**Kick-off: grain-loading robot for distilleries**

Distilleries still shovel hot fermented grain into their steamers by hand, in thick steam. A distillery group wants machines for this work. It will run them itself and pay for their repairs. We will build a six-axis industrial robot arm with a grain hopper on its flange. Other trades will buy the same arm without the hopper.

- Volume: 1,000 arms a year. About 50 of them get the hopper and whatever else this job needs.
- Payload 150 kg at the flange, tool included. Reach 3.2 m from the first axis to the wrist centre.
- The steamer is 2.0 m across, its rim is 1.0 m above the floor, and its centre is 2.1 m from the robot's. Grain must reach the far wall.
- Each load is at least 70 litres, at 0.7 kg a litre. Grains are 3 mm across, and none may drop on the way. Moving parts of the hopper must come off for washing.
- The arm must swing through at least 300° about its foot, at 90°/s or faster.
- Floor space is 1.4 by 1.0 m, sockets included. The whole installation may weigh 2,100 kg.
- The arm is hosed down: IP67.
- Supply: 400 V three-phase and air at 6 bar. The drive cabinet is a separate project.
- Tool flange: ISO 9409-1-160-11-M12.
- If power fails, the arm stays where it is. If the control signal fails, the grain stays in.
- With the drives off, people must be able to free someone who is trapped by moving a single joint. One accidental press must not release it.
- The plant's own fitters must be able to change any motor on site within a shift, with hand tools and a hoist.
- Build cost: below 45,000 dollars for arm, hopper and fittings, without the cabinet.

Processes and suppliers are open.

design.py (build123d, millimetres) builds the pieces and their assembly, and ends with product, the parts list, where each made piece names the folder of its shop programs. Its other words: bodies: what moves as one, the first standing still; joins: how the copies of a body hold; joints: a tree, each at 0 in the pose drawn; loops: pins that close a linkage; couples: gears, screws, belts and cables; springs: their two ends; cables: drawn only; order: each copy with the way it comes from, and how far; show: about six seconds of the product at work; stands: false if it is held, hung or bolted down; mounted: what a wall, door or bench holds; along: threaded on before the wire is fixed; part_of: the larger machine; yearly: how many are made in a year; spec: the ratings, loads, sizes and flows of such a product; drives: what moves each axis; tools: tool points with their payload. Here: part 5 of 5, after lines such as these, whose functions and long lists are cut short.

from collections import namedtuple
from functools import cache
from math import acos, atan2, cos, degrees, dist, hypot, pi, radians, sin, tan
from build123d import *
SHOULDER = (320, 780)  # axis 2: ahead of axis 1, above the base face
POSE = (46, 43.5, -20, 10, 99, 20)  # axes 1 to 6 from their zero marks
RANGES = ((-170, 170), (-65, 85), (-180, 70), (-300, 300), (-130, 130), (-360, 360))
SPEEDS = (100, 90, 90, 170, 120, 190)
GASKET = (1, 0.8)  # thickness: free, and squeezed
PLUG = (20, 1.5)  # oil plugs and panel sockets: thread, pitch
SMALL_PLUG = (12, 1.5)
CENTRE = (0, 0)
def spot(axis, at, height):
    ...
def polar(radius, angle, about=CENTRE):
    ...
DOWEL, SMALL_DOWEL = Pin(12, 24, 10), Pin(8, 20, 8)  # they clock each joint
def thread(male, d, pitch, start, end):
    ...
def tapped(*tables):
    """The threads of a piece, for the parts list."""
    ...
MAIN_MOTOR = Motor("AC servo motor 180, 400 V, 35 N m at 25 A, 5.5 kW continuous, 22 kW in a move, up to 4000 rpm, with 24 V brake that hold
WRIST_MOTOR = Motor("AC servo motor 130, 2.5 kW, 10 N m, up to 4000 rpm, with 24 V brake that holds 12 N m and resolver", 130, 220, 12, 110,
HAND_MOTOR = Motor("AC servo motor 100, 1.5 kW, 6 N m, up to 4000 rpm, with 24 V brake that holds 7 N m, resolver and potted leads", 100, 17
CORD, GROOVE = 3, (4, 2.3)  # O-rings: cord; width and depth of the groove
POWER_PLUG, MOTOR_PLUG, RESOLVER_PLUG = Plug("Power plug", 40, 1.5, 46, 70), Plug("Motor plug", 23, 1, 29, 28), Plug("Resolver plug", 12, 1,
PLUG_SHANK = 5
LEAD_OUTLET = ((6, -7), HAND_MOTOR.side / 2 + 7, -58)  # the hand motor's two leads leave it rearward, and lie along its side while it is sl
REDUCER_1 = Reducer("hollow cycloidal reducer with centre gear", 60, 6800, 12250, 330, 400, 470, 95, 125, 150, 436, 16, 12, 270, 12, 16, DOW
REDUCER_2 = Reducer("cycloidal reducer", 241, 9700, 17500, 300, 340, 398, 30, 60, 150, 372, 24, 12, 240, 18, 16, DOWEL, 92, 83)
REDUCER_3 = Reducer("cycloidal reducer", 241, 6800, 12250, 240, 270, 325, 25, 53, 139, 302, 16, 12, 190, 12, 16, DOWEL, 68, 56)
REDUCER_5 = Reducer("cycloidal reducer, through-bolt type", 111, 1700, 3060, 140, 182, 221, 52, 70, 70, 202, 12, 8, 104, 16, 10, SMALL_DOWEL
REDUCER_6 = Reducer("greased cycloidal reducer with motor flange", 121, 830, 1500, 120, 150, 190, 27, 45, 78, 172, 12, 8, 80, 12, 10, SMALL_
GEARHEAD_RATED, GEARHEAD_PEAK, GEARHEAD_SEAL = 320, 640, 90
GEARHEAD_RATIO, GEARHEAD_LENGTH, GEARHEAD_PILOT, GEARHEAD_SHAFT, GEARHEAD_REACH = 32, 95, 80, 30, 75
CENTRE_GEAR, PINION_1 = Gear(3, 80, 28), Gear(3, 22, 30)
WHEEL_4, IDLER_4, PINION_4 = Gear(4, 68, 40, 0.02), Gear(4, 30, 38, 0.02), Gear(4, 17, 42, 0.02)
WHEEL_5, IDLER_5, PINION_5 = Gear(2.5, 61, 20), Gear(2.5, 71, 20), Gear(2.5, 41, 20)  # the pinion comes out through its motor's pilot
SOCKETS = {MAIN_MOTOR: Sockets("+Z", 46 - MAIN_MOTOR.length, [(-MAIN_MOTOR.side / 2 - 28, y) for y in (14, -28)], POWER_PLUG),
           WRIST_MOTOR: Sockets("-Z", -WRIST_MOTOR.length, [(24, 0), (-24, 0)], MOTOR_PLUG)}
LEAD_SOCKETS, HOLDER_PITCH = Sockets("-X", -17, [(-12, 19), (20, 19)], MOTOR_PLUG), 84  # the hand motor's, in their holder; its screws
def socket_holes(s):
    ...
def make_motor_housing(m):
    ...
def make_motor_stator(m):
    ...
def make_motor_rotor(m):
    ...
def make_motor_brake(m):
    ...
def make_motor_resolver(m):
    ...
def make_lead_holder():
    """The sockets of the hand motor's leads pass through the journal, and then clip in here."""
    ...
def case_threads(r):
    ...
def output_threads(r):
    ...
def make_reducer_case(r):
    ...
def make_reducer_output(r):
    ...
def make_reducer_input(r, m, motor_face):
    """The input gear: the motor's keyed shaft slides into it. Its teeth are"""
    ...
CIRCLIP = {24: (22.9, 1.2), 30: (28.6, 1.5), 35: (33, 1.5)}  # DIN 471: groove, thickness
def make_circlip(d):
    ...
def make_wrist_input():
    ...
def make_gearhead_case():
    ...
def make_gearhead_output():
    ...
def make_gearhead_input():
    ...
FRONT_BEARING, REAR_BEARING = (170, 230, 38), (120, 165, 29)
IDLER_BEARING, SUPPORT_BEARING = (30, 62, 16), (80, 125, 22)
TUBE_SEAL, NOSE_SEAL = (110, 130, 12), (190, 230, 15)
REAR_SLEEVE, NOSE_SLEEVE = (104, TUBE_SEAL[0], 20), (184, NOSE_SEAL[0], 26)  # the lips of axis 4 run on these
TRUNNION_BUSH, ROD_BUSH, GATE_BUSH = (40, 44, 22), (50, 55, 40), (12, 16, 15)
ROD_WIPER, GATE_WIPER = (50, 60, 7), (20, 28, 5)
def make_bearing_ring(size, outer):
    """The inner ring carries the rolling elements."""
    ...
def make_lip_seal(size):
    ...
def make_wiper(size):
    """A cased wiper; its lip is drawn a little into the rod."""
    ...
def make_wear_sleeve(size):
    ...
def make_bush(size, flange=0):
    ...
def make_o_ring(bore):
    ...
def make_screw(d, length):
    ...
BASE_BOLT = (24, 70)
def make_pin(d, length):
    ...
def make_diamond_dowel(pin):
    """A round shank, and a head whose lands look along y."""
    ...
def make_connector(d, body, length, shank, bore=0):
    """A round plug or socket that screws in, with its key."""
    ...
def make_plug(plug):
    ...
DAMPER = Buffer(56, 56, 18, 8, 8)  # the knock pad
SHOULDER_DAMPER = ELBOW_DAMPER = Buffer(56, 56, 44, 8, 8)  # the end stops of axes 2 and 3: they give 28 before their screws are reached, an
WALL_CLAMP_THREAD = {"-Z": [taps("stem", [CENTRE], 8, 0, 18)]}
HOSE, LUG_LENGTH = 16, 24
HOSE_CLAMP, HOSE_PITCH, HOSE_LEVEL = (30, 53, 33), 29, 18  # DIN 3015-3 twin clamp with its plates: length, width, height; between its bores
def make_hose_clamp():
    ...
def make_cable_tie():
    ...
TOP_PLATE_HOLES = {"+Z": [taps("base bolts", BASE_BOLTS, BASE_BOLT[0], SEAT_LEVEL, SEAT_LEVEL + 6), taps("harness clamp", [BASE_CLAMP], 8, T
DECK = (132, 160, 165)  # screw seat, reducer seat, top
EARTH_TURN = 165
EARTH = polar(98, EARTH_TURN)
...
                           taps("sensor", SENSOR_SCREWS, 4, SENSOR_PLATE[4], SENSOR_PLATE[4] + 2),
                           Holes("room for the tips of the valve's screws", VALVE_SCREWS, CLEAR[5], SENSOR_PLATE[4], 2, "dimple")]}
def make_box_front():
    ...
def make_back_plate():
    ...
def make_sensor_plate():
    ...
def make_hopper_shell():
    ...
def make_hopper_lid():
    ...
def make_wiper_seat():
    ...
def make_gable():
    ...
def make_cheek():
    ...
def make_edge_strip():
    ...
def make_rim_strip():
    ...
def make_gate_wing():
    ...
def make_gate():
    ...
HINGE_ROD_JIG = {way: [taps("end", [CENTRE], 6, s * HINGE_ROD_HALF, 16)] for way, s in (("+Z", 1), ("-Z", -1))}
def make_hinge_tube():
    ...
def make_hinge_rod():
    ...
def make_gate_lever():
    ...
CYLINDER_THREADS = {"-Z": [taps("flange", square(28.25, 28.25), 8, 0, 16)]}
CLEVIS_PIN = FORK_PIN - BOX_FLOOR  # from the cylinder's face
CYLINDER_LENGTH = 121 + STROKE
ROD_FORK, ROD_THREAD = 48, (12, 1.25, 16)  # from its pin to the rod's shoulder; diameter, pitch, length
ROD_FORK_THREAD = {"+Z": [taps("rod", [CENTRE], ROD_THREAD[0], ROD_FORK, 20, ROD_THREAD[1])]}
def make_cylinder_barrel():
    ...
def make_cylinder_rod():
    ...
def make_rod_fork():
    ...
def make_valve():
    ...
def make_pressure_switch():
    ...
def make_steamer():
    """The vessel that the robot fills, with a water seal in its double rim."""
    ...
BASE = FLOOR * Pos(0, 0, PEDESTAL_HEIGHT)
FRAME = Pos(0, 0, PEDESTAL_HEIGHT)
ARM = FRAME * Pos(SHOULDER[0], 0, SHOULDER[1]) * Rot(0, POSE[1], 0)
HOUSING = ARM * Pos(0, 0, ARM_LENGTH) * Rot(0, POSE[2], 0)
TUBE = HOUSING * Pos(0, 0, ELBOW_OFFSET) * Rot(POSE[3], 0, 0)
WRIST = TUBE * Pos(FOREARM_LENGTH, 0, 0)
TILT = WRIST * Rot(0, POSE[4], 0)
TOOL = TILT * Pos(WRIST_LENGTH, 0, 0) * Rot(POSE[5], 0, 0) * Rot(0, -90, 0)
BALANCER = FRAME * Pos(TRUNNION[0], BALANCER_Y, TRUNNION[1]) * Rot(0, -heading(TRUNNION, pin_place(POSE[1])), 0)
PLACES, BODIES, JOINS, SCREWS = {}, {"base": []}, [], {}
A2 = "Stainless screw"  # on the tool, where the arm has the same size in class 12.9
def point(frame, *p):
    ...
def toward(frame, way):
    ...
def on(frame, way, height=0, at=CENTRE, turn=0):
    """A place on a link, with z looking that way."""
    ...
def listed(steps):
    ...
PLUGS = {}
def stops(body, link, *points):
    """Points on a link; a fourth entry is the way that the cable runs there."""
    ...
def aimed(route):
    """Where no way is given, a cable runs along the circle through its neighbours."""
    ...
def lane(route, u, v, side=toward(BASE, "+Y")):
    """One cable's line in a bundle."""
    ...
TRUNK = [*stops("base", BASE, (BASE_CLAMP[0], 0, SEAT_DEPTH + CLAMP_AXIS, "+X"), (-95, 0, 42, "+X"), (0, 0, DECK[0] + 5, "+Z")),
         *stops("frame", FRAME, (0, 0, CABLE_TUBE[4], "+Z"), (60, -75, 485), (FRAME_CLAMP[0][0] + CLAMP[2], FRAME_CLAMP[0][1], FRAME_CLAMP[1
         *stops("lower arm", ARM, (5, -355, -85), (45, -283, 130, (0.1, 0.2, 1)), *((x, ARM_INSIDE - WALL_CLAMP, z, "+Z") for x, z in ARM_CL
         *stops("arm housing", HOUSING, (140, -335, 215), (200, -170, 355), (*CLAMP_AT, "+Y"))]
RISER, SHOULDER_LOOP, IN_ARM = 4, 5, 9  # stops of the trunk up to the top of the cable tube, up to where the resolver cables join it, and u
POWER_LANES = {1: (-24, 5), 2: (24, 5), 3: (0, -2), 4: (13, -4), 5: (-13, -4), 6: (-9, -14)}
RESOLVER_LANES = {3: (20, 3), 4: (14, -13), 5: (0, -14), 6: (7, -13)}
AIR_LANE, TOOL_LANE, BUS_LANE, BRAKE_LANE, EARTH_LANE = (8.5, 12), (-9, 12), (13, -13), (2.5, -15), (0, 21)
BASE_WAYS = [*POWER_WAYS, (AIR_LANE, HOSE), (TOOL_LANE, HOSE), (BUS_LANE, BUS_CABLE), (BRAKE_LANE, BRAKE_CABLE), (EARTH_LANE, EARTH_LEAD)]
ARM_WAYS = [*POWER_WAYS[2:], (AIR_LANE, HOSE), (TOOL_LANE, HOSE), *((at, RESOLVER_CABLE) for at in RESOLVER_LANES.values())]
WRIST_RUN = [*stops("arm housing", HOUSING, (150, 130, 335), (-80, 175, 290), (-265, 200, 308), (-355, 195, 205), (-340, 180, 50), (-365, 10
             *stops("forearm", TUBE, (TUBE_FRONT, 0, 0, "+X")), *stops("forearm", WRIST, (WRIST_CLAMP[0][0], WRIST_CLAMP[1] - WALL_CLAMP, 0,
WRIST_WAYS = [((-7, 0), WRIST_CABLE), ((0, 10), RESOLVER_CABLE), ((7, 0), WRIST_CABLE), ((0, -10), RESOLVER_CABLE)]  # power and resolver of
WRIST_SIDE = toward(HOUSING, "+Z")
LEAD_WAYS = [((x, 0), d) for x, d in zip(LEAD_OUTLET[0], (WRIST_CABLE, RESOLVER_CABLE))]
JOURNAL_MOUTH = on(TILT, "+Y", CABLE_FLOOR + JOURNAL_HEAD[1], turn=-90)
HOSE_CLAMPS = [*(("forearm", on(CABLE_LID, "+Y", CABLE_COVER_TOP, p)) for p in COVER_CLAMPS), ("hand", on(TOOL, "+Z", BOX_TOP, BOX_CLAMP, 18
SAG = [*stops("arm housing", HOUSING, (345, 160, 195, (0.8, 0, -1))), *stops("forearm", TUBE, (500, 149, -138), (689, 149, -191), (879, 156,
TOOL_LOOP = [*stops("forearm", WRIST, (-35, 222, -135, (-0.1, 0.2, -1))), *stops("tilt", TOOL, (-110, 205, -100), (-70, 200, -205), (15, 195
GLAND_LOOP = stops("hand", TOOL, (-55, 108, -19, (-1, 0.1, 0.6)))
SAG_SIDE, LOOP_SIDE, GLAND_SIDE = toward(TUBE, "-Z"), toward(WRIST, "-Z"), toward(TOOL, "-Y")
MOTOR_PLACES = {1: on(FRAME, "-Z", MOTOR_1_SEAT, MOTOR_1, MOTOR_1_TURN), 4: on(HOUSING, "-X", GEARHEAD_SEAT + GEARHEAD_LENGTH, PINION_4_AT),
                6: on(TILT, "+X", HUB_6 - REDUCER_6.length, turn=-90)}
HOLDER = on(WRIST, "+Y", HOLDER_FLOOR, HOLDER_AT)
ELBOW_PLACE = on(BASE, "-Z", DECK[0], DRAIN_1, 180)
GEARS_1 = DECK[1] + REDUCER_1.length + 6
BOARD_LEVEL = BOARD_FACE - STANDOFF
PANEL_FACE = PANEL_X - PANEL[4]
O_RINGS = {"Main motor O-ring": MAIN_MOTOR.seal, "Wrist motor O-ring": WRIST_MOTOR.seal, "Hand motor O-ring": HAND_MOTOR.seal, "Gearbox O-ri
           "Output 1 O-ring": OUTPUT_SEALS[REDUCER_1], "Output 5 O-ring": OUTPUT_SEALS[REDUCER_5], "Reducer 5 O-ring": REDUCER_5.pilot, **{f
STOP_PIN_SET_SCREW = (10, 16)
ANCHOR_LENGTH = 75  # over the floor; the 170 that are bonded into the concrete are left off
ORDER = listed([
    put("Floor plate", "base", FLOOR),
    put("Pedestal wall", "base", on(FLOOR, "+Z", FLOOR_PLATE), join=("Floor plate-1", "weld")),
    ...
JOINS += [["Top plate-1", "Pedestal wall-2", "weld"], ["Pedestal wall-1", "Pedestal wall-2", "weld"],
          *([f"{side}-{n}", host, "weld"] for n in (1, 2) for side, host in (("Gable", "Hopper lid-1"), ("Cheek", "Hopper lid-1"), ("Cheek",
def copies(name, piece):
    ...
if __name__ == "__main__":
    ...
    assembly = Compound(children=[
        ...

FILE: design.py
        *copies("Second spring", make_second_spring()),  # Second spring
        *copies("Third spring", make_third_spring()),  # Third spring
        *copies("Inner spring", make_inner_spring()),  # Inner spring
        *copies("Piston rod", make_piston_rod()),  # Piston rod
        *copies("Piston", make_piston()),  # Piston
        *copies("Screw M20x60", make_screw(20, 60)),  # Screw M20x60
        *copies("Rod end", make_rod_end()),  # Rod end
        *copies("Rod end ball", make_rod_end_ball()),  # Rod end ball
        *copies("Balancer cover", make_balancer_cover()),  # Balancer cover
        *copies("Balancer cap", make_balancer_cap()),  # Balancer cap
        *copies("Screw M8x25", make_screw(8, 25)),  # Screw M8x25
        *copies("Trunnion pin", make_trunnion_pin()),  # Trunnion pin
        *copies("Link pin", make_link_pin()),  # Link pin
        *copies("Link sleeve", make_link_sleeve()),  # Link sleeve
        *copies("Screw M16x180", make_screw(16, 180)),  # Screw M16x180
        *copies("Arm housing", make_arm_housing()),  # Arm housing
        *copies("Front bearing outer ring", make_bearing_ring(FRONT_BEARING, True)),  # Front bearing outer ring
        *copies("Front bearing inner ring", make_bearing_ring(FRONT_BEARING, False)),  # Front bearing inner ring

        *copies("Nose seal", make_lip_seal(NOSE_SEAL)),  # Nose seal
        *copies("Tube shaft", make_tube_shaft()),  # Tube shaft
        *copies("Nose sleeve", make_wear_sleeve(NOSE_SLEEVE)),  # Nose sleeve
        *copies("Rear sleeve", make_wear_sleeve(REAR_SLEEVE)),  # Rear sleeve
        *copies("Rear bearing outer ring", make_bearing_ring(REAR_BEARING, True)),  # Rear bearing outer ring
        *copies("Rear bearing inner ring", make_bearing_ring(REAR_BEARING, False)),  # Rear bearing inner ring
        *copies("Wheel key", make_wheel_key()),  # Wheel key
        *copies("Wheel 4", make_wheel_4()),  # Wheel 4
        *copies("Lock nut", make_lock_nut()),  # Lock nut
        *copies("Idler 4", make_idler_4()),  # Idler 4
        *copies("Idler bearing outer ring", make_bearing_ring(IDLER_BEARING, True)),  # Idler bearing outer ring
        *copies("Idler bearing inner ring", make_bearing_ring(IDLER_BEARING, False)),  # Idler bearing inner ring
        *copies("Idler pin 4", make_idler_pin_4()),  # Idler pin 4
        *copies("Screw M10x60", make_screw(10, 60)),  # Screw M10x60
        *copies("Gearbox case", make_gearhead_case()),  # Gearbox case
        *copies("Gearbox output", make_gearhead_output()),  # Gearbox output
        *copies("Gearbox input", make_gearhead_input()),  # Gearbox input
        *copies("Gearbox O-ring", make_o_ring(O_RINGS["Gearbox O-ring"])),  # Gearbox O-ring
        *copies("Pinion 4", make_pinion_4()),  # Pinion 4
        *copies("Circlip 30", make_circlip(30)),  # Circlip 30
        *copies("Wrist motor housing", make_motor_housing(WRIST_MOTOR)),  # Wrist motor housing
        *copies("Wrist motor stator", make_motor_stator(WRIST_MOTOR)),  # Wrist motor stator
        *copies("Wrist motor rotor", make_motor_rotor(WRIST_MOTOR)),  # Wrist motor rotor
        *copies("Wrist motor brake", make_motor_brake(WRIST_MOTOR)),  # Wrist motor brake
        *copies("Wrist motor resolver", make_motor_resolver(WRIST_MOTOR)),  # Wrist motor resolver
        *copies("Screw M8x120", make_screw(8, 120)),  # Screw M8x120
        *copies("Motor plug", make_plug(MOTOR_PLUG)),  # Motor plug
        *copies("Gear gasket", make_gear_gasket()),  # Gear gasket
        *copies("Gear cover", make_gear_cover()),  # Gear cover
        *copies("Screw M8x35", make_screw(8, 35)),  # Screw M8x35
        *copies("Cap gasket", make_cap_gasket()),  # Cap gasket
        *copies("Tube cap", make_tube_cap()),  # Tube cap
        *copies("Screw M5x20", make_screw(5, 20)),  # Screw M5x20
        *copies("Cap grommet", make_grommet(WRIST_WAYS, 1.2)),  # Cap grommet
        *copies("Reducer 3 O-ring", make_o_ring(O_RINGS["Reducer 3 O-ring"])),  # Reducer 3 O-ring
        *copies("Reducer 3 case", make_reducer_case(REDUCER_3)),  # Reducer 3 case
        *copies("Reducer 3 output", make_reducer_output(REDUCER_3)),  # Reducer 3 output
        *copies("Reducer 3 input", make_reducer_input(REDUCER_3, MAIN_MOTOR, MOTOR_3_SEAT - HUB_3)),  # Reducer 3 input
        *copies("Screw M12x45", make_screw(12, 45)),  # Screw M12x45
        *copies("Tube gasket", make_tube_gasket()),  # Tube gasket
        *copies("Tube cover", make_tube_cover()),  # Tube cover
        *copies("Arm extender", make_arm_extender()),  # Arm extender
        *copies("Screw M12x40", make_screw(12, 40)),  # Screw M12x40
        *copies("Wrist housing", make_wrist_housing()),  # Wrist housing
        *copies("Wrist motor O-ring", make_o_ring(O_RINGS["Wrist motor O-ring"])),  # Wrist motor O-ring
        *copies("Pinion 5", make_pinion_5()),  # Pinion 5
        *copies("Tilt housing", make_tilt_housing()),  # Tilt housing
        *copies("Reducer 6 case", make_reducer_case(REDUCER_6)),  # Reducer 6 case
        *copies("Reducer 6 output", make_reducer_output(REDUCER_6)),  # Reducer 6 output
        *copies("Reducer 6 input", make_reducer_input(REDUCER_6, HAND_MOTOR, REDUCER_6.length)),  # Reducer 6 input
        *copies("Hand motor housing", make_motor_housing(HAND_MOTOR)),  # Hand motor housing
        *copies("Hand motor stator", make_motor_stator(HAND_MOTOR)),  # Hand motor stator
        *copies("Hand motor rotor", make_motor_rotor(HAND_MOTOR)),  # Hand motor rotor
        *copies("Hand motor brake", make_motor_brake(HAND_MOTOR)),  # Hand motor brake
        *copies("Hand motor resolver", make_motor_resolver(HAND_MOTOR)),  # Hand motor resolver
        *copies("Hand motor O-ring", make_o_ring(O_RINGS["Hand motor O-ring"])),  # Hand motor O-ring
        *copies("Screw M8x30", make_screw(8, 30)),  # Screw M8x30
        *copies("Tool flange", make_tool_flange()),  # Tool flange
        *copies("Reducer 5 case", make_reducer_case(REDUCER_5)),  # Reducer 5 case
        *copies("Reducer 5 output", make_reducer_output(REDUCER_5)),  # Reducer 5 output
        *copies("Reducer 5 input", make_wrist_input()),  # Reducer 5 input
        *copies("Reducer 5 O-ring", make_o_ring(O_RINGS["Reducer 5 O-ring"])),  # Reducer 5 O-ring
        *copies("Output 5 O-ring", make_o_ring(O_RINGS["Output 5 O-ring"])),  # Output 5 O-ring
        *copies("Screw M10x70", make_screw(10, 70)),  # Screw M10x70
        *copies("Support bearing outer ring", make_bearing_ring(SUPPORT_BEARING, True)),  # Support bearing outer ring
        *copies("Support bearing inner ring", make_bearing_ring(SUPPORT_BEARING, False)),  # Support bearing inner ring
        *copies("Support journal", make_support_journal()),  # Support journal
        *copies("Screw M6x50", make_screw(6, 50)),  # Screw M6x50
        *copies("Journal grommet", make_grommet(LEAD_WAYS, 1.4)),  # Journal grommet
        *copies("Lead holder", make_lead_holder()),  # Lead holder
        *copies("Wheel 5", make_wheel_5()),  # Wheel 5
        *copies("Circlip 24", make_circlip(24)),  # Circlip 24
        *copies("Idler 5", make_idler_5()),  # Idler 5
        *copies("Idler pin 5", make_idler_pin_5()),  # Idler pin 5
        *copies("Screw M10x35", make_screw(10, 35)),  # Screw M10x35
        *copies("Wrist gasket", make_wrist_gasket()),  # Wrist gasket
        *copies("Wrist cover", make_wrist_cover()),  # Wrist cover
        *copies("Cable cover", make_cable_cover()),  # Cable cover
        *copies("Cable gasket", make_cable_gasket()),  # Cable gasket
        *copies("Hose clamp", make_hose_clamp()),  # Hose clamp
        *copies("Screw M8x45", make_screw(8, 45)),  # Screw M8x45
        *copies("Dowel", make_pin(DOWEL.d, DOWEL.length)),  # Dowel
        *copies("Diamond dowel", make_diamond_dowel(DOWEL)),  # Diamond dowel
        *copies("Small diamond dowel", make_diamond_dowel(SMALL_DOWEL)),  # Small diamond dowel
        *copies("Adapter", make_adapter()),  # Adapter
        *copies("Screw M12x30", make_screw(12, 30)),  # Screw M12x30
        *copies("Box top", make_box_top()),  # Box top
        *copies("Box post", make_box_post()),  # Box post
        *copies("Gland", make_connector(PLUG[0], 29, 24, 12, 16)),  # Gland
        *copies("Screw M10x30", make_screw(10, 30)),  # Screw M10x30
        *copies("Stainless screw M10x30", make_screw(10, 30)),  # Stainless screw M10x30
        *copies("Stainless screw M8x30", make_screw(8, 30)),  # Stainless screw M8x30
        *copies("Stainless screw M5x10", make_screw(5, 10)),  # Stainless screw M5x10
        *copies("Box floor", make_box_floor()),  # Box floor
        *copies("Cylinder barrel", make_cylinder_barrel()),  # Cylinder barrel
        *copies("Cylinder rod", make_cylinder_rod()),  # Cylinder rod
        *copies("Rod fork", make_rod_fork()),  # Rod fork
        *copies("Stainless screw M8x25", make_screw(8, 25)),  # Stainless screw M8x25
        *copies("Fork pin", make_pin(10, 24)),  # Fork pin
        *copies("Hopper leg", make_hopper_leg()),  # Hopper leg
        *copies("Hopper foot", make_hopper_foot()),  # Hopper foot
        *copies("Screw M8x65", make_screw(8, 65)),  # Screw M8x65
        *copies("Wiper seat", make_wiper_seat()),  # Wiper seat
        *copies("Gate wiper", make_wiper(GATE_WIPER)),  # Gate wiper
        *copies("Hopper shell", make_hopper_shell()),  # Hopper shell
        *copies("Gable", make_gable()),  # Gable
        *copies("Cheek", make_cheek()),  # Cheek
        *copies("Edge strip", make_edge_strip()),  # Edge strip
        *copies("Rim strip", make_rim_strip()),  # Rim strip
        *copies("Hopper lid", make_hopper_lid()),  # Hopper lid
        *copies("Weld boss", make_weld_boss()),  # Weld boss
        *copies("Hinge tube", make_hinge_tube()),  # Hinge tube
        *copies("Gate", make_gate()),  # Gate
        *copies("Gate wing", make_gate_wing()),  # Gate wing
        *copies("Gate lever", make_gate_lever()),  # Gate lever
        *copies("Gate bush", make_bush(GATE_BUSH, 1)),  # Gate bush
        *copies("Hinge rod", make_hinge_rod()),  # Hinge rod
        *copies("Screw M6x16", make_screw(6, 16)),  # Screw M6x16
        *copies("Box side", make_box_side()),  # Box side
        *copies("Back plate", make_back_plate()),  # Back plate
        *copies("Sensor plate", make_sensor_plate()),  # Sensor plate
        *copies("Valve", make_valve()),  # Valve
        *copies("Screw M4x30", make_screw(4, 30)),  # Screw M4x30
        *copies("Pressure switch", make_pressure_switch()),  # Pressure switch
        *copies("Screw M5x16", make_screw(5, 16)),  # Screw M5x16
        *copies("Box front", make_box_front()),  # Box front
        *copies("Cable tie", make_cable_tie()),  # Cable tie
        *copies("Steamer", make_steamer()),  # Steamer
    ])

# ---------------------------------------------------------------- parts list
WHITE, GREY = "#e6e9e8 paint", "#8d949b paint"
IRON, ALLOY, PLATE_ALLOY, STAINLESS, MILD, GEAR_STEEL, TOUGH = "ductile iron", "aluminium A356", "aluminium 6061-T6", "stainless steel 304", "mild steel S235", "case-hardening steel 16MnCr5", "alloy steel 42CrMo4"
MADE = {  # material, finish, tables of tapped holes
    "Floor plate": (MILD, GREY), "Pedestal wall": (MILD, GREY), "Top plate": (MILD, GREY, TOP_PLATE_HOLES), "Guide sleeve": ("steel C45", "blackened steel"),
    "Base": (IRON, WHITE, BASE_SIDES, BASE_JIG), "Base hatch": (MILD, WHITE), "Connector panel": (PLATE_ALLOY, WHITE, PANEL_JIG), "Cable tube": (PLATE_ALLOY, "aluminium"),
    "Frame": (IRON, WHITE, FRAME_SIDES, FRAME_JIG), "Stop pin": (TOUGH, WHITE), "Board cover": (MILD, WHITE), "Measuring board": ("FR4", "green plastic"), "Brake board": ("FR4", "green plastic"),
    "Balancer housing": (IRON, WHITE, CAN_SIDES, CAN_JIG), "Balancer cover": (MILD, WHITE), "Rod guide": ("steel C45", WHITE), "Piston": ("structural steel S355", "blackened steel"),
    "Piston rod": ("hardened shaft steel", "chrome", ROD_JIG),
    **{name: ("spring steel", "black paint") for name in SPRINGS}, **{name: (TOUGH, WHITE, pin_jig(name)) for name in PINS}, "Link sleeve": (TOUGH, WHITE, LINK_SLEEVE_JIG),
    "Lower arm": (IRON, WHITE, ARM_JIG), "Arm housing": (IRON, WHITE, HOUSING_SIDES, HOUSING_JIG), "Gear cover": (ALLOY, WHITE, GEAR_COVER_SIDES), "Tube cap": (PLATE_ALLOY, WHITE),
    **{name: (GEAR_STEEL, "steel") for name in GEARS}, **{name: (TOUGH, "blackened steel") for name in ("Idler pin 4", "Idler pin 5")},
    "Tube shaft": (IRON, WHITE, TUBE_SIDES, TUBE_JIG), "Tube cover": (MILD, WHITE), "Arm extender": (IRON, WHITE),
    "Wrist housing": (IRON, WHITE, WRIST_SIDES, WRIST_JIG), "Wrist cover": (ALLOY, WHITE, WRIST_COVER_SIDES), "Cable cover": (ALLOY, WHITE, CABLE_COVER_SIDES), "Tilt housing": (IRON, WHITE, TILT_SIDES),
    **{name: ("rubber NBR", "black rubber") for name in ("Board gasket", "Gear gasket", "Wrist gasket", "Cable gasket", "Tube gasket", "Cap gasket")},
    "Support journal": (TOUGH, "blackened steel"), "Tool flange": (TOUGH, "blackened steel", FLANGE_JIG),
    "Adapter": (PLATE_ALLOY, "aluminium", ADAPTER_JIG), "Box top": (PLATE_ALLOY, "aluminium", BOX_TOP_JIG), "Box floor": (PLATE_ALLOY, "aluminium"), "Box post": (PLATE_ALLOY, "aluminium", POST_JIG),
    "Hopper leg": (PLATE_ALLOY, "aluminium"), "Back plate": (PLATE_ALLOY, "aluminium", BACK_PLATE_JIG), "Sensor plate": (PLATE_ALLOY, "aluminium", SENSOR_PLATE_JIG), "Hinge rod": (STAINLESS, "stainless steel", HINGE_ROD_JIG),
    "Hopper foot": (STAINLESS, "stainless steel", FOOT_JIG), "Weld boss": (STAINLESS, "stainless steel", WELD_BOSS_JIG),
    **{name: (STAINLESS, "stainless steel") for name in ("Box side", "Box front", "Hopper shell", "Hopper lid", "Gable", "Cheek", "Edge strip", "Rim strip", "Gate", "Gate wing", "Hinge tube", "Gate lever", "Wiper seat")},
}
PIECES = {name: {"folder": name.lower().replace(" ", "_"), "material": material, "finish": finish, **({"threads": tapped(*tables)} if tables else {})} for name, (material, finish, *tables) in MADE.items()}
PIECES["Tube shaft"]["threads"].append(thread(True, *NUT[:2], (WHEEL_4_FACE - NUT[3] - 2, 0, 0), (WHEEL_4_FACE + 1, 0, 0)))


def buy(name, bought, finish, material, grams, *threads, **words):
    PIECES[name] = {"bought": bought, "finish": finish, "material": material, "grams": round(grams, 2), **({"threads": list(threads)} if threads else {}), **words}


def shank(d, pitch, length):
    return thread(True, d, pitch, (0, 0, 0), (0, 0, -length))


for size, m in (("Main", MAIN_MOTOR), ("Wrist", WRIST_MOTOR), ("Hand", HAND_MOTOR)):
    buy(f"{size} motor housing", m.name, WHITE, "aluminium", 270 * m.kg, *tapped(socket_holes(SOCKETS.get(m))))
    for part, finish, share in (("stator", "copper", 380), ("rotor", "steel", 230), ("brake", "blackened steel", 100), ("resolver", "black plastic", 20)):
        buy(f"{size} motor {part}", m.name, finish, "steel", share * m.kg)
for number, r in ((1, REDUCER_1), (2, REDUCER_2), (3, REDUCER_3), (5, REDUCER_5), (6, REDUCER_6)):
    name = f"{r.kind}, {r.flange} across, {r.ratio} to 1, {r.rated} N m at 5 rpm, {r.peak} N m peak"
    buy(f"Reducer {number} case", name, WHITE, "steel", 350 * r.kg, *tapped(case_threads(r)))
    buy(f"Reducer {number} output", name, "steel", "steel", (530 if number == 1 else 630) * r.kg, *tapped(output_threads(r)))
    buy("Centre gear" if number == 1 else f"Reducer {number} input", name, "steel", "steel", (120 if number == 1 else 20) * r.kg)
for part, grams in (("case", 3600), ("output", 3000), ("input", 400)):
    buy(f"Gearbox {part}", f"sealed planetary gearbox 130, {GEARHEAD_RATIO} to 1, 3 minutes of arc of play, {GEARHEAD_RATED} N m, {GEARHEAD_PEAK} N m peak", WHITE if part == "case" else "steel", "steel", grams)
for name, kind, size, grams in (("Front bearing", "taper roller bearing 32934", FRONT_BEARING, 4500), ("Rear bearing", "taper roller bearing 32924", REAR_BEARING, 1800),
                                ("Idler bearing", "cylindrical roller bearing NUP206 C3", IDLER_BEARING, 220), ("Support bearing", "ball bearing 6016-2RS", SUPPORT_BEARING, 860)):
    for side in ("inner", "outer"):
        buy(f"{name} {side} ring", "{}, {} x {} x {}".format(kind, *size), "steel", "steel", grams / 2)
for name, size, grams in (("Tube seal", TUBE_SEAL, 70), ("Nose seal", NOSE_SEAL, 300)):
    buy(name, "rotary shaft seal {} x {} x {}, FKM".format(*size), "black rubber", "rubber FKM", grams)
for name, size, grams in (("Rear sleeve", REAR_SLEEVE, 155), ("Nose sleeve", NOSE_SLEEVE, 355)):
    buy(name, "seal running sleeve {} x {} x {}, 60 HRC, plunge-ground".format(*size), "steel", "bearing steel 100Cr6", grams)
PIECES.update({name: {"bought": f"ORING {bore}x{CORD}"} for name, bore in O_RINGS.items()})
PIECES.update({name: {"bought": f"ISO4762 M{d}x{length}", "finish": WHITE if d > 10 else "zinc steel"} for name, (d, length) in SCREWS.items()})
TOOL_SCREWS = ("M12x30", "M8x65", "M8x45", "M6x16", "M5x16", "M4x30", "M4x10")  # sizes that only the tool, its lines and the connector panel have
for name in [*(f"Screw {size}" for size in TOOL_SCREWS), *(name for name in SCREWS if name.startswith(A2))]:  # A2-70, as steam reaches them
    PIECES[name].update(finish="stainless steel", material=STAINLESS)
PIECES.update({"Base bolt": {"bought": "ISO4017 M{}x{}".format(*BASE_BOLT), "finish": "blackened steel"}, "Base washer": {"bought": "ISO7089 M24", "finish": "blackened steel"}, "Anchor stud": {"bought": f"ROD M20x{ANCHOR_LENGTH}", "hosted": True},
               "Anchor washer": {"bought": "ISO7089 M20"}, "Anchor nut": {"bought": "ISO4032 M20"}, "Stop pin screw": {"bought": "ISO4026 M{}x{}".format(*STOP_PIN_SET_SCREW)}, "Blanking screw": {"bought": "ISO4026 M8x10", "finish": WHITE},
               "Dowel": {"bought": "ISO2338 {}x{}".format(*DOWEL)}, "Fork pin": {"bought": "ISO2338 10x24", "finish": "stainless steel", "material": STAINLESS}})
for name, pin, grams in (("Diamond dowel", DOWEL, 17), ("Small diamond dowel", SMALL_DOWEL, 6.5)):
    buy(name, "diamond locating pin {} x {}, hardened, with a ground press-fit shank and a relieved head {} long".format(*pin), "steel", "bearing steel 100Cr6", grams)
buy("Standoff", "hexagon standoff M3 x 12, tapped through", "brass", "brass", 2, thread(False, 3, 0.5, (0, 0, 0), (0, 0, STANDOFF)))
buy("Sealing washer", "sealing washer 3 x 7 x 1, NBR", "black rubber", "rubber NBR", 0.04)
buy("Oil plug", "screw plug DIN908 M20x1.5 with sealant on its thread", "blackened steel", "steel", 40, shank(*PLUG, 12))
buy("Small oil plug", "screw plug DIN908 M12x1.5 with sealant on its thread", "brass", "brass", 15, shank(*SMALL_PLUG, 12))
for plug, rating, grams in ((POWER_PLUG, "6 poles, 630 V 75 A", 260), (MOTOR_PLUG, "6 poles, 630 V 30 A", 70), (RESOLVER_PLUG, "8 poles, 30 V 2 A", 20)):
    buy(plug.name, f"keyed circular plug M{plug.d}x{plug.pitch}, {rating}, IP67", "nickel", "brass", grams, shank(plug.d, plug.pitch, PLUG_SHANK))
buy("Lead holder", "holder with the sockets of two motor leads: M23, 630 V 30 A, and M12, 30 V 2 A", "black plastic", "PA6", 130, *tapped(socket_holes(LEAD_SOCKETS)))
buy("Earth lug", "ring terminal M6 for 6 mm2", "copper", "copper", 4)
buy("Light pipe", "sealed panel light pipe {} x {}".format(*LIGHT_PIPE), "clear", "PC", 1)
buy("Signal socket", "keyed circular panel socket M20, 12 pins, 60 V 4 A", "nickel", "brass", 70, shank(*PLUG, 12))
buy("Air inlet", "bulkhead air coupling M20, 10 bar", "nickel", "brass", 70, shank(*PLUG, 12))
buy("Gland", "conduit gland M20", "black plastic", "PA6", 20, shank(*PLUG, 12))
buy("Power socket", "heavy-duty modular panel socket size 24 B, 12 poles of 1000 V 70 A, keyed, with potted leads", "grey paint", "aluminium", 400)
buy("Wrist socket", "heavy-duty modular panel socket size 24 B, 12 poles of 690 V 40 A and 24 of 16 A, keyed, with potted leads and brake bridge", "grey paint", "aluminium", 350)
buy("Battery", "lithium battery pack 3.6 V 7.2 Ah with protection", "blue plastic", "plastic", 90)
buy("Brake button", "sealed push button 12 x 12 with silicone boot, 4 A at 28 V DC", "black plastic", "plastic", 2)
for name, b, grams in (("Damper", DAMPER, 70), ("Shoulder damper", SHOULDER_DAMPER, 150), ("Elbow damper", ELBOW_DAMPER, 150)):
    buy(name, "polyurethane stop buffer {} x {} x {} with steel insert".format(*b[:3]), "black rubber", "rubber", grams)
buy("Harness clamp", "hinged harness clamp 66", "black plastic", "PA6", 50)
buy("Wall clamp", "hinged harness clamp 66 on a stem with an M8 insert", "black plastic", "PA6", 55, *tapped(WALL_CLAMP_THREAD))
for name, ways in (("Base insert", BASE_WAYS), ("Arm insert", ARM_WAYS), ("Wrist insert", WRIST_WAYS)):
    buy(name, f"slit strain-relief insert 66 for {len(ways)} cables", "black rubber", "rubber EPDM", 80)
buy("Hose clamp", f"twin hose clamp DIN 3015-3, 2 x {HOSE}, with stainless plates", "black plastic", "PP", 70)
buy("Drain elbow", "swivel elbow M12x1.5 for a 10 hose", "brass", "brass", 45, shank(*SMALL_PLUG, 10))
buy("Drain valve", "bulkhead oil drain valve M12x1.5 with cap, for a 10 hose", "brass", "brass", 60, shank(*SMALL_PLUG, 12))
buy("Balancer cap", f"sealing cap for a {CAN_HOLE} hole", "light grey plastic", "rubber EPDM", 12)
buy("Rod wiper", "cased rod wiper {} x {} x {}".format(*ROD_WIPER), "black rubber", "rubber NBR", 12)
buy("Gate wiper", "food-grade cased rod wiper {} x {} x {}".format(*GATE_WIPER), "blue plastic", "rubber FKM", 3)
buy("Rod bush", "dry-running PTFE composite bush {} x {} x {}".format(*ROD_BUSH), "bronze", "bronze", 125)
buy("Trunnion bush", "flanged composite bush {} x {} x {}".format(*TRUNNION_BUSH), "bronze", "bronze", 60)
buy("Gate bush", "flanged plastic bush {} x {} x {}".format(*GATE_BUSH), "white plastic", "acetal (POM)", 3)

buy("Rod end", "rod end with sealed, PTFE-lined spherical plain bearing 40, male M24", WHITE, "steel", 1300, thread(True, 24, 3, (-ROD[2], 0, 0), (-ROD[2] - 44, 0, 0)))
buy("Rod end ball", PIECES["Rod end"]["bought"], "steel", "steel", 400)
for d in CIRCLIP:
    buy(f"Circlip {d}", f"circlip DIN471 {d}", "blackened steel", "spring steel", d / 9, flexible=True)
buy("Signal grommet", "split sealing grommet 44 for 7 cables", "black rubber", "rubber EPDM", 30)
buy("Brake grommet", "split sealing grommet 44 for a cable of 11", "black rubber", "rubber EPDM", 30)
buy("Cap grommet", "split sealing grommet 44 for 4 cables", "black rubber", "rubber EPDM", 30)
buy("Journal grommet", "split sealing grommet 44 for 2 cables", "black rubber", "rubber EPDM", 30)
buy("Wheel key", "parallel key DIN6885 A 16 x 10 x 40", "steel", "steel", 45)
buy("Lock nut", "self-locking shaft nut KM 23, M115x2", "steel", "steel", 1100, thread(False, *NUT[:2], (0, 0, 0), (0, 0, NUT[3])))
buy("Cylinder barrel", f"ISO air cylinder 63 x {STROKE} with extended stainless rod that ends in M12x1.25, 1870 N at 6 bar", "aluminium", "aluminium", 1600, *tapped(CYLINDER_THREADS))
buy("Cylinder rod", PIECES["Cylinder barrel"]["bought"], "stainless steel", STAINLESS, 700, thread(True, *ROD_THREAD[:2], (0, 0, CLEVIS_PIN + ROD_FORK), (0, 0, CLEVIS_PIN + ROD_FORK - ROD_THREAD[2])))
buy("Rod fork", "stainless rod fork M12x1.25", "stainless steel", STAINLESS, 140, *tapped(ROD_FORK_THREAD))
buy("Cable tie", "cable tie 4.8 x 200", "white plastic", "PA6", 1, flexible=True)
buy("Valve", "pneumatic solenoid valve 5/2 with spring return, exhaust throttles and a non-return valve in its supply port, G1/8, 24 V DC 3 W", "aluminium", "aluminium", 220)
buy("Pressure switch", "pressure switch 10 bar, 24 V, on a port block with a press-button vent", "white plastic", "plastic", 60)
buy("Steamer", "liquor steamer 2000 x 1000", "#8f9396 paint", "stainless steel", 350000, prop=True)

# ---------------------------------------------------------------- cables
# Supply rails, all from the cabinet, whose two-channel stop circuit opens the drives' contactors and the brake rail; each rail has its breaker or fuse there:
#   3 drive outputs, 3 x 400 V, 25 A rated and 61 A peak, for motors 1 to 3: power socket (70 A), power plugs (75 A)
#   3 drive outputs, 3 x 400 V, 7 and 20 A for motors 4 and 5, 4 and 12 A for motor 6: wrist socket (40 A), motor plugs (30 A)
#   earth: power socket, its own lead to the base, and a core of each power cable to that motor and its link
#   brake rail, 24 V DC, 6 A, live only while the drives hold the arm: wrist socket, brake cable, brake board, a diode to each brake
#   release rail, 24 V DC, 3 A, which no stop opens, which a battery in the cabinet keeps live, and which an outside 24 V can feed at the wrist socket: brake cable, brake board, the enabling button and in series a button for each brake
#   read-back, from between those buttons: brake cable, an input of the stop circuit, which keeps the drives off while it is live
#   logic rail, 24 V DC, 0.5 A: first signal socket, bus cable, measuring board; battery, 3.6 V: its lead, measuring board with exciter and turn counter
#   tool rail, 24 V DC, 1 A: second signal socket, yellow conduit; air, 6 bar: air inlet, white hose
# Motor n: drive n, power cable n. It has six cores, U, V, W, earth and the brake's pair: 4 x 4 + 2 x 1 mm2 for 1 to 3, 4 x 1 + 2 x 0.5 mm2 for 4 to 6.
# Brake n: output n of the brake board, the brake cable (11 x 1 mm2: two rails, their returns, six outputs, the read-back), a bridge behind the wrist socket, the pair of power cable n.
# Resolver n: input n of the measuring board, resolver cable n, three screened pairs. Gate valve: a tool output; without it the gate shuts. Pressure switch: a tool input, teed off the valve's supply behind its non-return valve.


def cable(d, finish, *runs):
    return {"d": d, "finish": finish, "through": [[s.body, list(s.at), list(s.way)] for s in aimed(listed(runs))]}


def into(body, socket, plug):
    return stops(body, socket, (0, 0, plug.length, "-Z"))


def from_board(board, at, hole, u, v):
    """From a header, out through a hole in the frame."""
    x, z = board[0][0] + at[0], board[0][1] + at[1]
    return stops("frame", FRAME, (x, BOARD_LEVEL + GASKET[1] - BOARD_THICKNESS, z, "-Y"), (x, BOARD_LEVEL - 30, z, "-Y"), (hole[0] + u, SEAT_2 + 30, hole[1] + v, "-Y"), (hole[0] + u, SEAT_2 - 5, hole[1] + v, "-Y"))


def backward(route):
    return [s._replace(way=s.way and -s.way) for s in route[::-1]]


def onward(number, k):
    """From the trunk to a motor's plug; k: 0 for power and brake, 1 for the resolver."""
    plug, a = PLUGS[number][k], 16 * k
    if number == 1:
        return [*stops("frame", FRAME, *[(20, -30, 520)] * k), *into("frame", *plug)]
    if number == 2:
        return [*stops("frame", FRAME, (64 + a, 15, 560), (75 + a, 110, 700 - a), (150 + a, 190 + 2 * a, 790 - 3 * a)), *into("frame", *plug)]
    if number == 3:
        return [*stops("arm housing", HOUSING, (225 + a, 110, 365 - a), (295 + a, 190, 200), (200, 170 + 2 * a, 3 * a - 5)), *into("arm housing", *plug)]
    if number == 4:
        return [*stops("arm housing", HOUSING, (228 + a, 150, 385), (250, 255 - 2 * a, 260)), *into("arm housing", *plug)]
    way = 2 * (number - 5) + k
    run = [*lane(WRIST_RUN, *WRIST_WAYS[way][0], WRIST_SIDE), *stops("forearm", WRIST, (-384, 92, (-3, 20, 9, -14)[way], (0.1, 1, 0)))]
    if number == 5:
        return [*run, *stops("forearm", WRIST, (-325 - 2 * a, 174 - 24 * k, 6 * k, "+X")), *into("forearm", *plug)]
    return [*run, *stops("forearm", WRIST, (-320, 158, 24 - 44 * k, "+X"), (-260, 156, 24 - 44 * k, "+X")), *into("forearm", *plug)]


# The hand motor's leads lie round the journal like a clock spring, and its grommet holds them, so that they are bent and not twisted.
# Over the range of axis 5 the coil of the power lead closes from radius 82 to 50
LEAD_COILS = ((76, 198, 141, 170), (86, 215, 136, 160))  # radius as drawn, angle at its start, y at its start and end
COIL_STEP, COIL_STEPS = 45, 10


def hand_lead(k):
    """One of the hand motor's own leads: from its socket in the holder, round the journal and through it."""
    (radius, start, low, high), (sides, level, outlet) = LEAD_COILS[k], LEAD_OUTLET
    route = stops("forearm", HOLDER, (-LEAD_SOCKETS.top, *LEAD_SOCKETS.at[k], "+X"))
    for n in range(COIL_STEPS + 1):
        angle, y = start + COIL_STEP * n, low + (high - low) * n / COIL_STEPS
        route += stops("forearm" if 2 * n < COIL_STEPS else "tilt", WRIST, (*spot("Y", polar(radius, angle), y), spot("Y", polar(1, angle + 90), 0)))
    inward = stops("tilt", WRIST, *((*spot("Y", polar(share * radius, angle + turn), high + 2), spot("Y", polar(1, angle + way), 0)) for share, turn, way in ((0.83, 28, 158), (0.38, 50, 225))))
    return [*route, *inward, *stops("tilt", JOURNAL_MOUTH, (sides[k], 0, 4, "-Z"), (sides[k], 0, -42, "-Z")), *stops("tilt", MOTOR_PLACES[6], (sides[k], level, outlet, "+Z"))]


def from_panel(at, depth):
    return stops("base", BASE, (PANEL_FACE + depth, *at, "+X"), (PANEL_FACE + depth + 30, *at, "+X"))


def dressed(k):
    """A tool line, from the clamp on the arm housing to its gland."""
    (x, y), side, half = GLANDS[1 - k], k - 0.5, HOSE_CLAMP[0] / 2
    rear, front, box = (stops(body, place, *((u, side * HOSE_PITCH, HOSE_LEVEL, "+X") for u in (-half, half))) for body, place in HOSE_CLAMPS)
    return [*stops("arm housing", HOUSING, (240 - 18 * k, 95, 345 - 15 * k)), *lane(SAG, side * HOSE, 0, SAG_SIDE), *rear, *front, *lane(TOOL_LOOP, side * HOSE, 0, LOOP_SIDE), *box,
            *lane(GLAND_LOOP, side * HOSE, 0, GLAND_SIDE), *stops("hand", TOOL, (x + 25, y + 48, BOX_TOP + 78, (-0.5, -1, 0)), (x, y, BOX_TOP + 24, "-Z"), (x, y, BOX_TOP - TOOL_PLATE, "-Z"))]


def inside_box(d, finish, *points):
    return cable(d, finish, stops("hand", TOOL, *points))


VALVE_FACE = BACK_FACE + VALVE_HEIGHT
CABLES = [
    *(cable(d, finish, from_panel((socket[0] + 1.6 * u, socket[1]), 22), lane(TRUNK, u, v)[:RISER if n < 3 else None], onward(n, 0))
      for n, (u, v) in POWER_LANES.items() for d, finish, socket in [(MAIN_CABLE, "black rubber", POWER_SOCKET) if n < 4 else (WRIST_CABLE, "light grey plastic", WRIST_SOCKET)]),
    cable(WRIST_CABLE, "light grey plastic", hand_lead(0)), cable(RESOLVER_CABLE, "dark grey plastic", hand_lead(1)),
    *(cable(RESOLVER_CABLE, "dark grey plastic", from_board(MEASURING_BOARD, at, CABLE_HOLES[0], *SIGNAL_WAYS[n - 1]),
            lane(TRUNK, *RESOLVER_LANES[n])[SHOULDER_LOOP:] if n > 2 else stops("frame", FRAME, (65 + 10 * n, -62, 480 + 20 * n)), onward(n, 1)) for n, at in enumerate(RESOLVER_HEADERS, 1)),
    cable(BUS_CABLE, "dark grey plastic", from_panel(ROUND_SOCKETS[0], 12), lane(TRUNK, *BUS_LANE)[:RISER], stops("frame", FRAME, (90, -60, 445)), backward(from_board(MEASURING_BOARD, BUS_HEADER, CABLE_HOLES[0], 0, 0))),
    cable(BRAKE_CABLE, "black rubber", from_panel((WRIST_SOCKET[0] + 42, WRIST_SOCKET[1]), 22), lane(TRUNK, *BRAKE_LANE)[:RISER], stops("frame", FRAME, (85, -80, 520)),
          backward(from_board(BRAKE_BOARD, (BRAKE_HEADER[0], -BRAKE_HEADER[1]), CABLE_HOLES[1], 0, 0))),
    *(cable(2, colour, from_board(MEASURING_BOARD, (BATTERY_HEADER[0] + 1.25 * s, BATTERY_HEADER[1]), BATTERY, 0, 0)[:2], stops("frame", FRAME, (BATTERY[0] + 8 * s, SEAT_2 + 39, BATTERY[1], "-Y")))
      for s, colour in ((-1, "red plastic"), (1, "black plastic"))),
    cable(HOSE, "white plastic", from_panel(ROUND_SOCKETS[2], 12), lane(TRUNK, *AIR_LANE), dressed(0)),
    cable(HOSE, "#e8b21e plastic", from_panel(ROUND_SOCKETS[1], 12), lane(TRUNK, *TOOL_LANE), dressed(1)),
    inside_box(8, "blue plastic", (*GLANDS[1], BOX_TOP - TOOL_PLATE, "-Z"), (VALVE_FACE + 42, 10, -160), (VALVE_FACE, VALVE[0], VALVE[1], "-X")),
    *(inside_box(8, "blue plastic", (VALVE_FACE, VALVE[0] + s * 16, VALVE[1], "+X"), (CYLINDER[0] - 37.5, 0, BOX_FLOOR + z, "+X")) for s, z in ((-1, CYLINDER_LENGTH - 25), (1, 25))),
    inside_box(5, "black rubber", (*GLANDS[0], BOX_TOP - TOOL_PLATE, "-Z"), (VALVE_FACE + 50, 20, -130), (VALVE_FACE + 38, 58, -180), (VALVE_FACE + 1, VALVE[0] + 60, VALVE[1], "-X")),
    inside_box(5, "black rubber", (*GLANDS[0], BOX_TOP - TOOL_PLATE, "-Z"), *((x, SENSOR[0], SENSOR[1] + 2.5, "-X") for x in (BACK_FACE + 10, BACK_FACE - BACK_PLATE))),
    inside_box(4, "blue plastic", (VALVE_FACE, VALVE[0], VALVE[1] + 10, "+X"), (VALVE_FACE + 24, -15, -150), *((x, SENSOR[0], SENSOR[1] - 3, "-X") for x in (BACK_FACE + 10, BACK_FACE - BACK_PLATE))),
    cable(EARTH_LEAD, "#9bbf2a plastic", from_panel((POWER_SOCKET[0] - 46, POWER_SOCKET[1] + 10), 22), lane(TRUNK, *EARTH_LANE)[:1], stops("base", BASE, (-215, 56, 72)),
          stops("base", on(BASE, "-Z", DECK[0], EARTH, EARTH_TURN), (LUG_LENGTH + 45, 0, 22, (-1, 0, -0.6)), (LUG_LENGTH, 0, 3.5, "-X"))),
    cable(10, "black rubber", from_panel(DRAIN_OUTLET, 12), stops("base", BASE, (-260, DRAIN_1[1], 78), (-130, DRAIN_1[1], 100)), stops("base", ELBOW_PLACE, (DRAIN_ELBOW[0], 0, DRAIN_ELBOW[1], "-X"))),  # oil hose
]

# ---------------------------------------------------------------- joints and drives
LINKS = ("base", "frame", "lower arm", "arm housing", "forearm", "tilt", "hand")
AXES = ((FRAME, "+Z"), (ARM, "+Y"), (HOUSING, "+Y"), (TUBE, "+X"), (TILT, "+Y"), (TOOL, "-Z"))


def hinge(name, fixed, link, way, at=CENTRE, height=0, moves=None, **words):
    return {"name": name, "type": "hinge", "on": fixed, "moves": moves or name, "at": point(link, *spot(way, at, height)), "axis": toward(link, way), **words}


def geared(follows, drive, a, b, between):
    return {"follows": follows, "drive": drive, "ratio": -b.teeth / a.teeth, "between": between}


def reduced(follows, drive, ratio, between):
    return {"follows": follows, "drive": drive, "ratio": ratio, "between": between, "unit": True}


def drive(number, size, copy, m, ratio, limits):
    """Torque at the joint: 85% of the motor's is left after the gearing, and the controller keeps it within the reducer's limits."""
    rated, peak = (min(round(0.85 * ratio * torque), limit) for torque, limit in zip((m.rated, m.peak), limits))
    return {"joint": f"axis {number}", "by": [f"{size} motor stator-{copy}", f"{size} motor rotor-{copy}"], "rated": rated, "peak": peak, "speed": SPEEDS[number - 1], "brake": True}


def bears(r):
    return r.rated, r.peak


SPUR_4 = WHEEL_4.teeth / PINION_4.teeth
AXIS_HEIGHTS = (DECK[1] + REDUCER_1.length / 2, HUB_2 + REDUCER_2.length / 2, HUB_3 + REDUCER_3.length / 2, 0, 0, FLANGE_HUB + 20)
# Axes 1 to 6, the gate's cylinder, seconds. It lifts out, turns its open mouth up under the feed, and comes back shut.
# Then it lays an arc of grain, and tips further as it goes, as a scoop does: the flat of its floor falls 30 to 55 degrees, the rest 21 more.
SHOW = [
    (0, -30, 5, 0, 0, 0, 0, 0.8), (-70, -33.5, 20, -10, -129, -20, STROKE, 1.2), (-70, -33.5, 20, -10, -129, -20, 0, 0.35), (-8, -40, 28, -39, -25, -77, 0, 1.1),
    (-8, -34, 40, -39, -25, -77, 0, 0.45), (-4, -31, 39, -25, -5, -41, STROKE, 0.7), (-5, -25, 34, 1, 3, -7, STROKE, 0.7), (-9, -21, 33, 30, -4, 20, STROKE, 0.7),
]

product = {
    "name": "Six-axis industrial robot arm, 150 kg, 3.2 m, with grain hopper",
    "yearly": 1000,  # arms of this reach and payload; pedestal and hopper are built in tens
    "pieces": PIECES,
    "bodies": BODIES,
    "joins": JOINS,
    "joints": [
        *(hinge(f"axis {k + 1}", LINKS[k], *AXES[k], height=AXIS_HEIGHTS[k], moves=LINKS[k + 1], range=[end - POSE[k] for end in RANGES[k]]) for k in range(6)),
        hinge("centre gear", "frame", FRAME, "+Z", height=GEARS_1 - 40), hinge("rotor 1", "frame", FRAME, "+Z", MOTOR_1, MOTOR_1_SEAT + 10),
        hinge("rotor 2", "frame", FRAME, "+Y", SHOULDER, MOTOR_2_SEAT + 10), hinge("rotor 3", "arm housing", HOUSING, "+Y", height=MOTOR_3_SEAT + 10),
        hinge("idler 4", "arm housing", HOUSING, "+X", IDLER_4_AT, IDLER_4_SEAT - 16), hinge("pinion 4", "arm housing", HOUSING, "+X", PINION_4_AT, GEARHEAD_SEAT),
        hinge("rotor 4", "arm housing", HOUSING, "+X", PINION_4_AT, GEARHEAD_SEAT + GEARHEAD_LENGTH + 10),
        hinge("wheel 5", "forearm", WRIST, "+Y", height=SEAT_5), hinge("idler 5", "forearm", WRIST, "+Y", IDLER_5_AT, IDLER_5_SEAT - 8), hinge("rotor 5", "forearm", WRIST, "+Y", MOTOR_5, MOTOR_5_SEAT + 10),
        hinge("rotor 6", "tilt", TILT, "+X", height=HUB_6 - REDUCER_6.length - 10),
        hinge("balancer", "frame", BALANCER, "+Y"),
        {"name": "balancer rod", "type": "slide", "on": "balancer", "moves": "balancer rod", "at": point(BALANCER, CAN[5] - 18, 0, 0), "axis": toward(BALANCER, "+X")},
        {"name": "gate rod", "type": "slide", "on": "hand", "moves": "gate rod", "at": point(TOOL, *CYLINDER, BOX_FLOOR), "axis": toward(TOOL, "-Z"), "range": [0, STROKE]},
        hinge("gate", "hand", TOOL, "+Y", HINGE),
    ],
    "loops": [{"between": ["balancer rod", "lower arm"], "at": point(BALANCER, REACH, 0, 0), "axis": toward(BALANCER, "+Y")},
              {"between": ["gate", "gate rod"], "type": "slot", "at": point(TOOL, CYLINDER[0], 0, FORK_PIN), "axis": toward(TOOL, "+Y"), "along": toward(TOOL, "+X")}],
    "couples": [
        reduced("centre gear", "axis 1", -REDUCER_1.ratio, ["Centre gear-1", "Reducer 1 output-1"]), geared("rotor 1", "centre gear", PINION_1, CENTRE_GEAR, ["Pinion 1-1", "Centre gear-1"]),
        reduced("rotor 2", "axis 2", REDUCER_2.ratio, ["Reducer 2 input-1", "Reducer 2 output-1"]), reduced("rotor 3", "axis 3", -REDUCER_3.ratio, ["Reducer 3 input-1", "Reducer 3 output-1"]),
        geared("idler 4", "axis 4", IDLER_4, WHEEL_4, ["Idler 4-1", "Wheel 4-1"]), geared("pinion 4", "idler 4", PINION_4, IDLER_4, ["Pinion 4-1", "Idler 4-1"]),
        reduced("rotor 4", "pinion 4", GEARHEAD_RATIO, ["Gearbox input-1", "Gearbox output-1"]),
        reduced("wheel 5", "axis 5", REDUCER_5.ratio, ["Reducer 5 input-1", "Reducer 5 output-1"]), geared("idler 5", "wheel 5", IDLER_5, WHEEL_5, ["Idler 5-1", "Wheel 5-1"]),
        geared("rotor 5", "idler 5", PINION_5, IDLER_5, ["Pinion 5-1", "Idler 5-1"]), reduced("rotor 6", "axis 6", REDUCER_6.ratio, ["Reducer 6 input-1", "Reducer 6 output-1"]),
    ],
    "springs": [{"copy": f"{name}-1", "from": ["balancer rod", point(BALANCER, PISTON_FACE, 0, 0)], "to": ["balancer", point(BALANCER, s[4], 0, 0)]} for name, s in SPRINGS.items()],
    "drives": [
        drive(1, "Main", 1, MAIN_MOTOR, REDUCER_1.ratio * CENTRE_GEAR.teeth / PINION_1.teeth, bears(REDUCER_1)),
        drive(2, "Main", 2, MAIN_MOTOR, REDUCER_2.ratio, bears(REDUCER_2)),  # the balancer carries the rest
        drive(3, "Main", 3, MAIN_MOTOR, REDUCER_3.ratio, bears(REDUCER_3)),
        drive(4, "Wrist", 1, WRIST_MOTOR, GEARHEAD_RATIO * SPUR_4, (GEARHEAD_RATED * SPUR_4, GEARHEAD_PEAK * SPUR_4)),
        drive(5, "Wrist", 2, WRIST_MOTOR, REDUCER_5.ratio * WHEEL_5.teeth / PINION_5.teeth, bears(REDUCER_5)),
        drive(6, "Hand", 1, HAND_MOTOR, REDUCER_6.ratio, bears(REDUCER_6)),
        {"joint": "gate rod", "by": ["Cylinder barrel-1", "Cylinder rod-1"], "rated": 1680, "peak": 1870, "speed": 300},
    ],
    "tools": [{"on": "Tool flange-1", "at": point(TOOL, 0, 0, 0), "payload_kg": 150}],  # the hopper is part of this load, though it is drawn as well
    "cables": CABLES,
    "order": ORDER,
    "show": [{"move": {**{f"axis {k + 1}": a for k, a in enumerate(angles)}, "gate rod": gate}, "seconds": seconds} for *angles, gate, seconds in SHOW],
    "stands": False,
    "mounted": ["Floor plate-1", "Steamer-1", *(f"Anchor stud-{k + 1}" for k in range(4))],  # the steamer only stands on its hearth
    "part_of": "steamer filling cell",
    "spec": {"grams": 1735000, "volts": 400, "ip": 67},
}
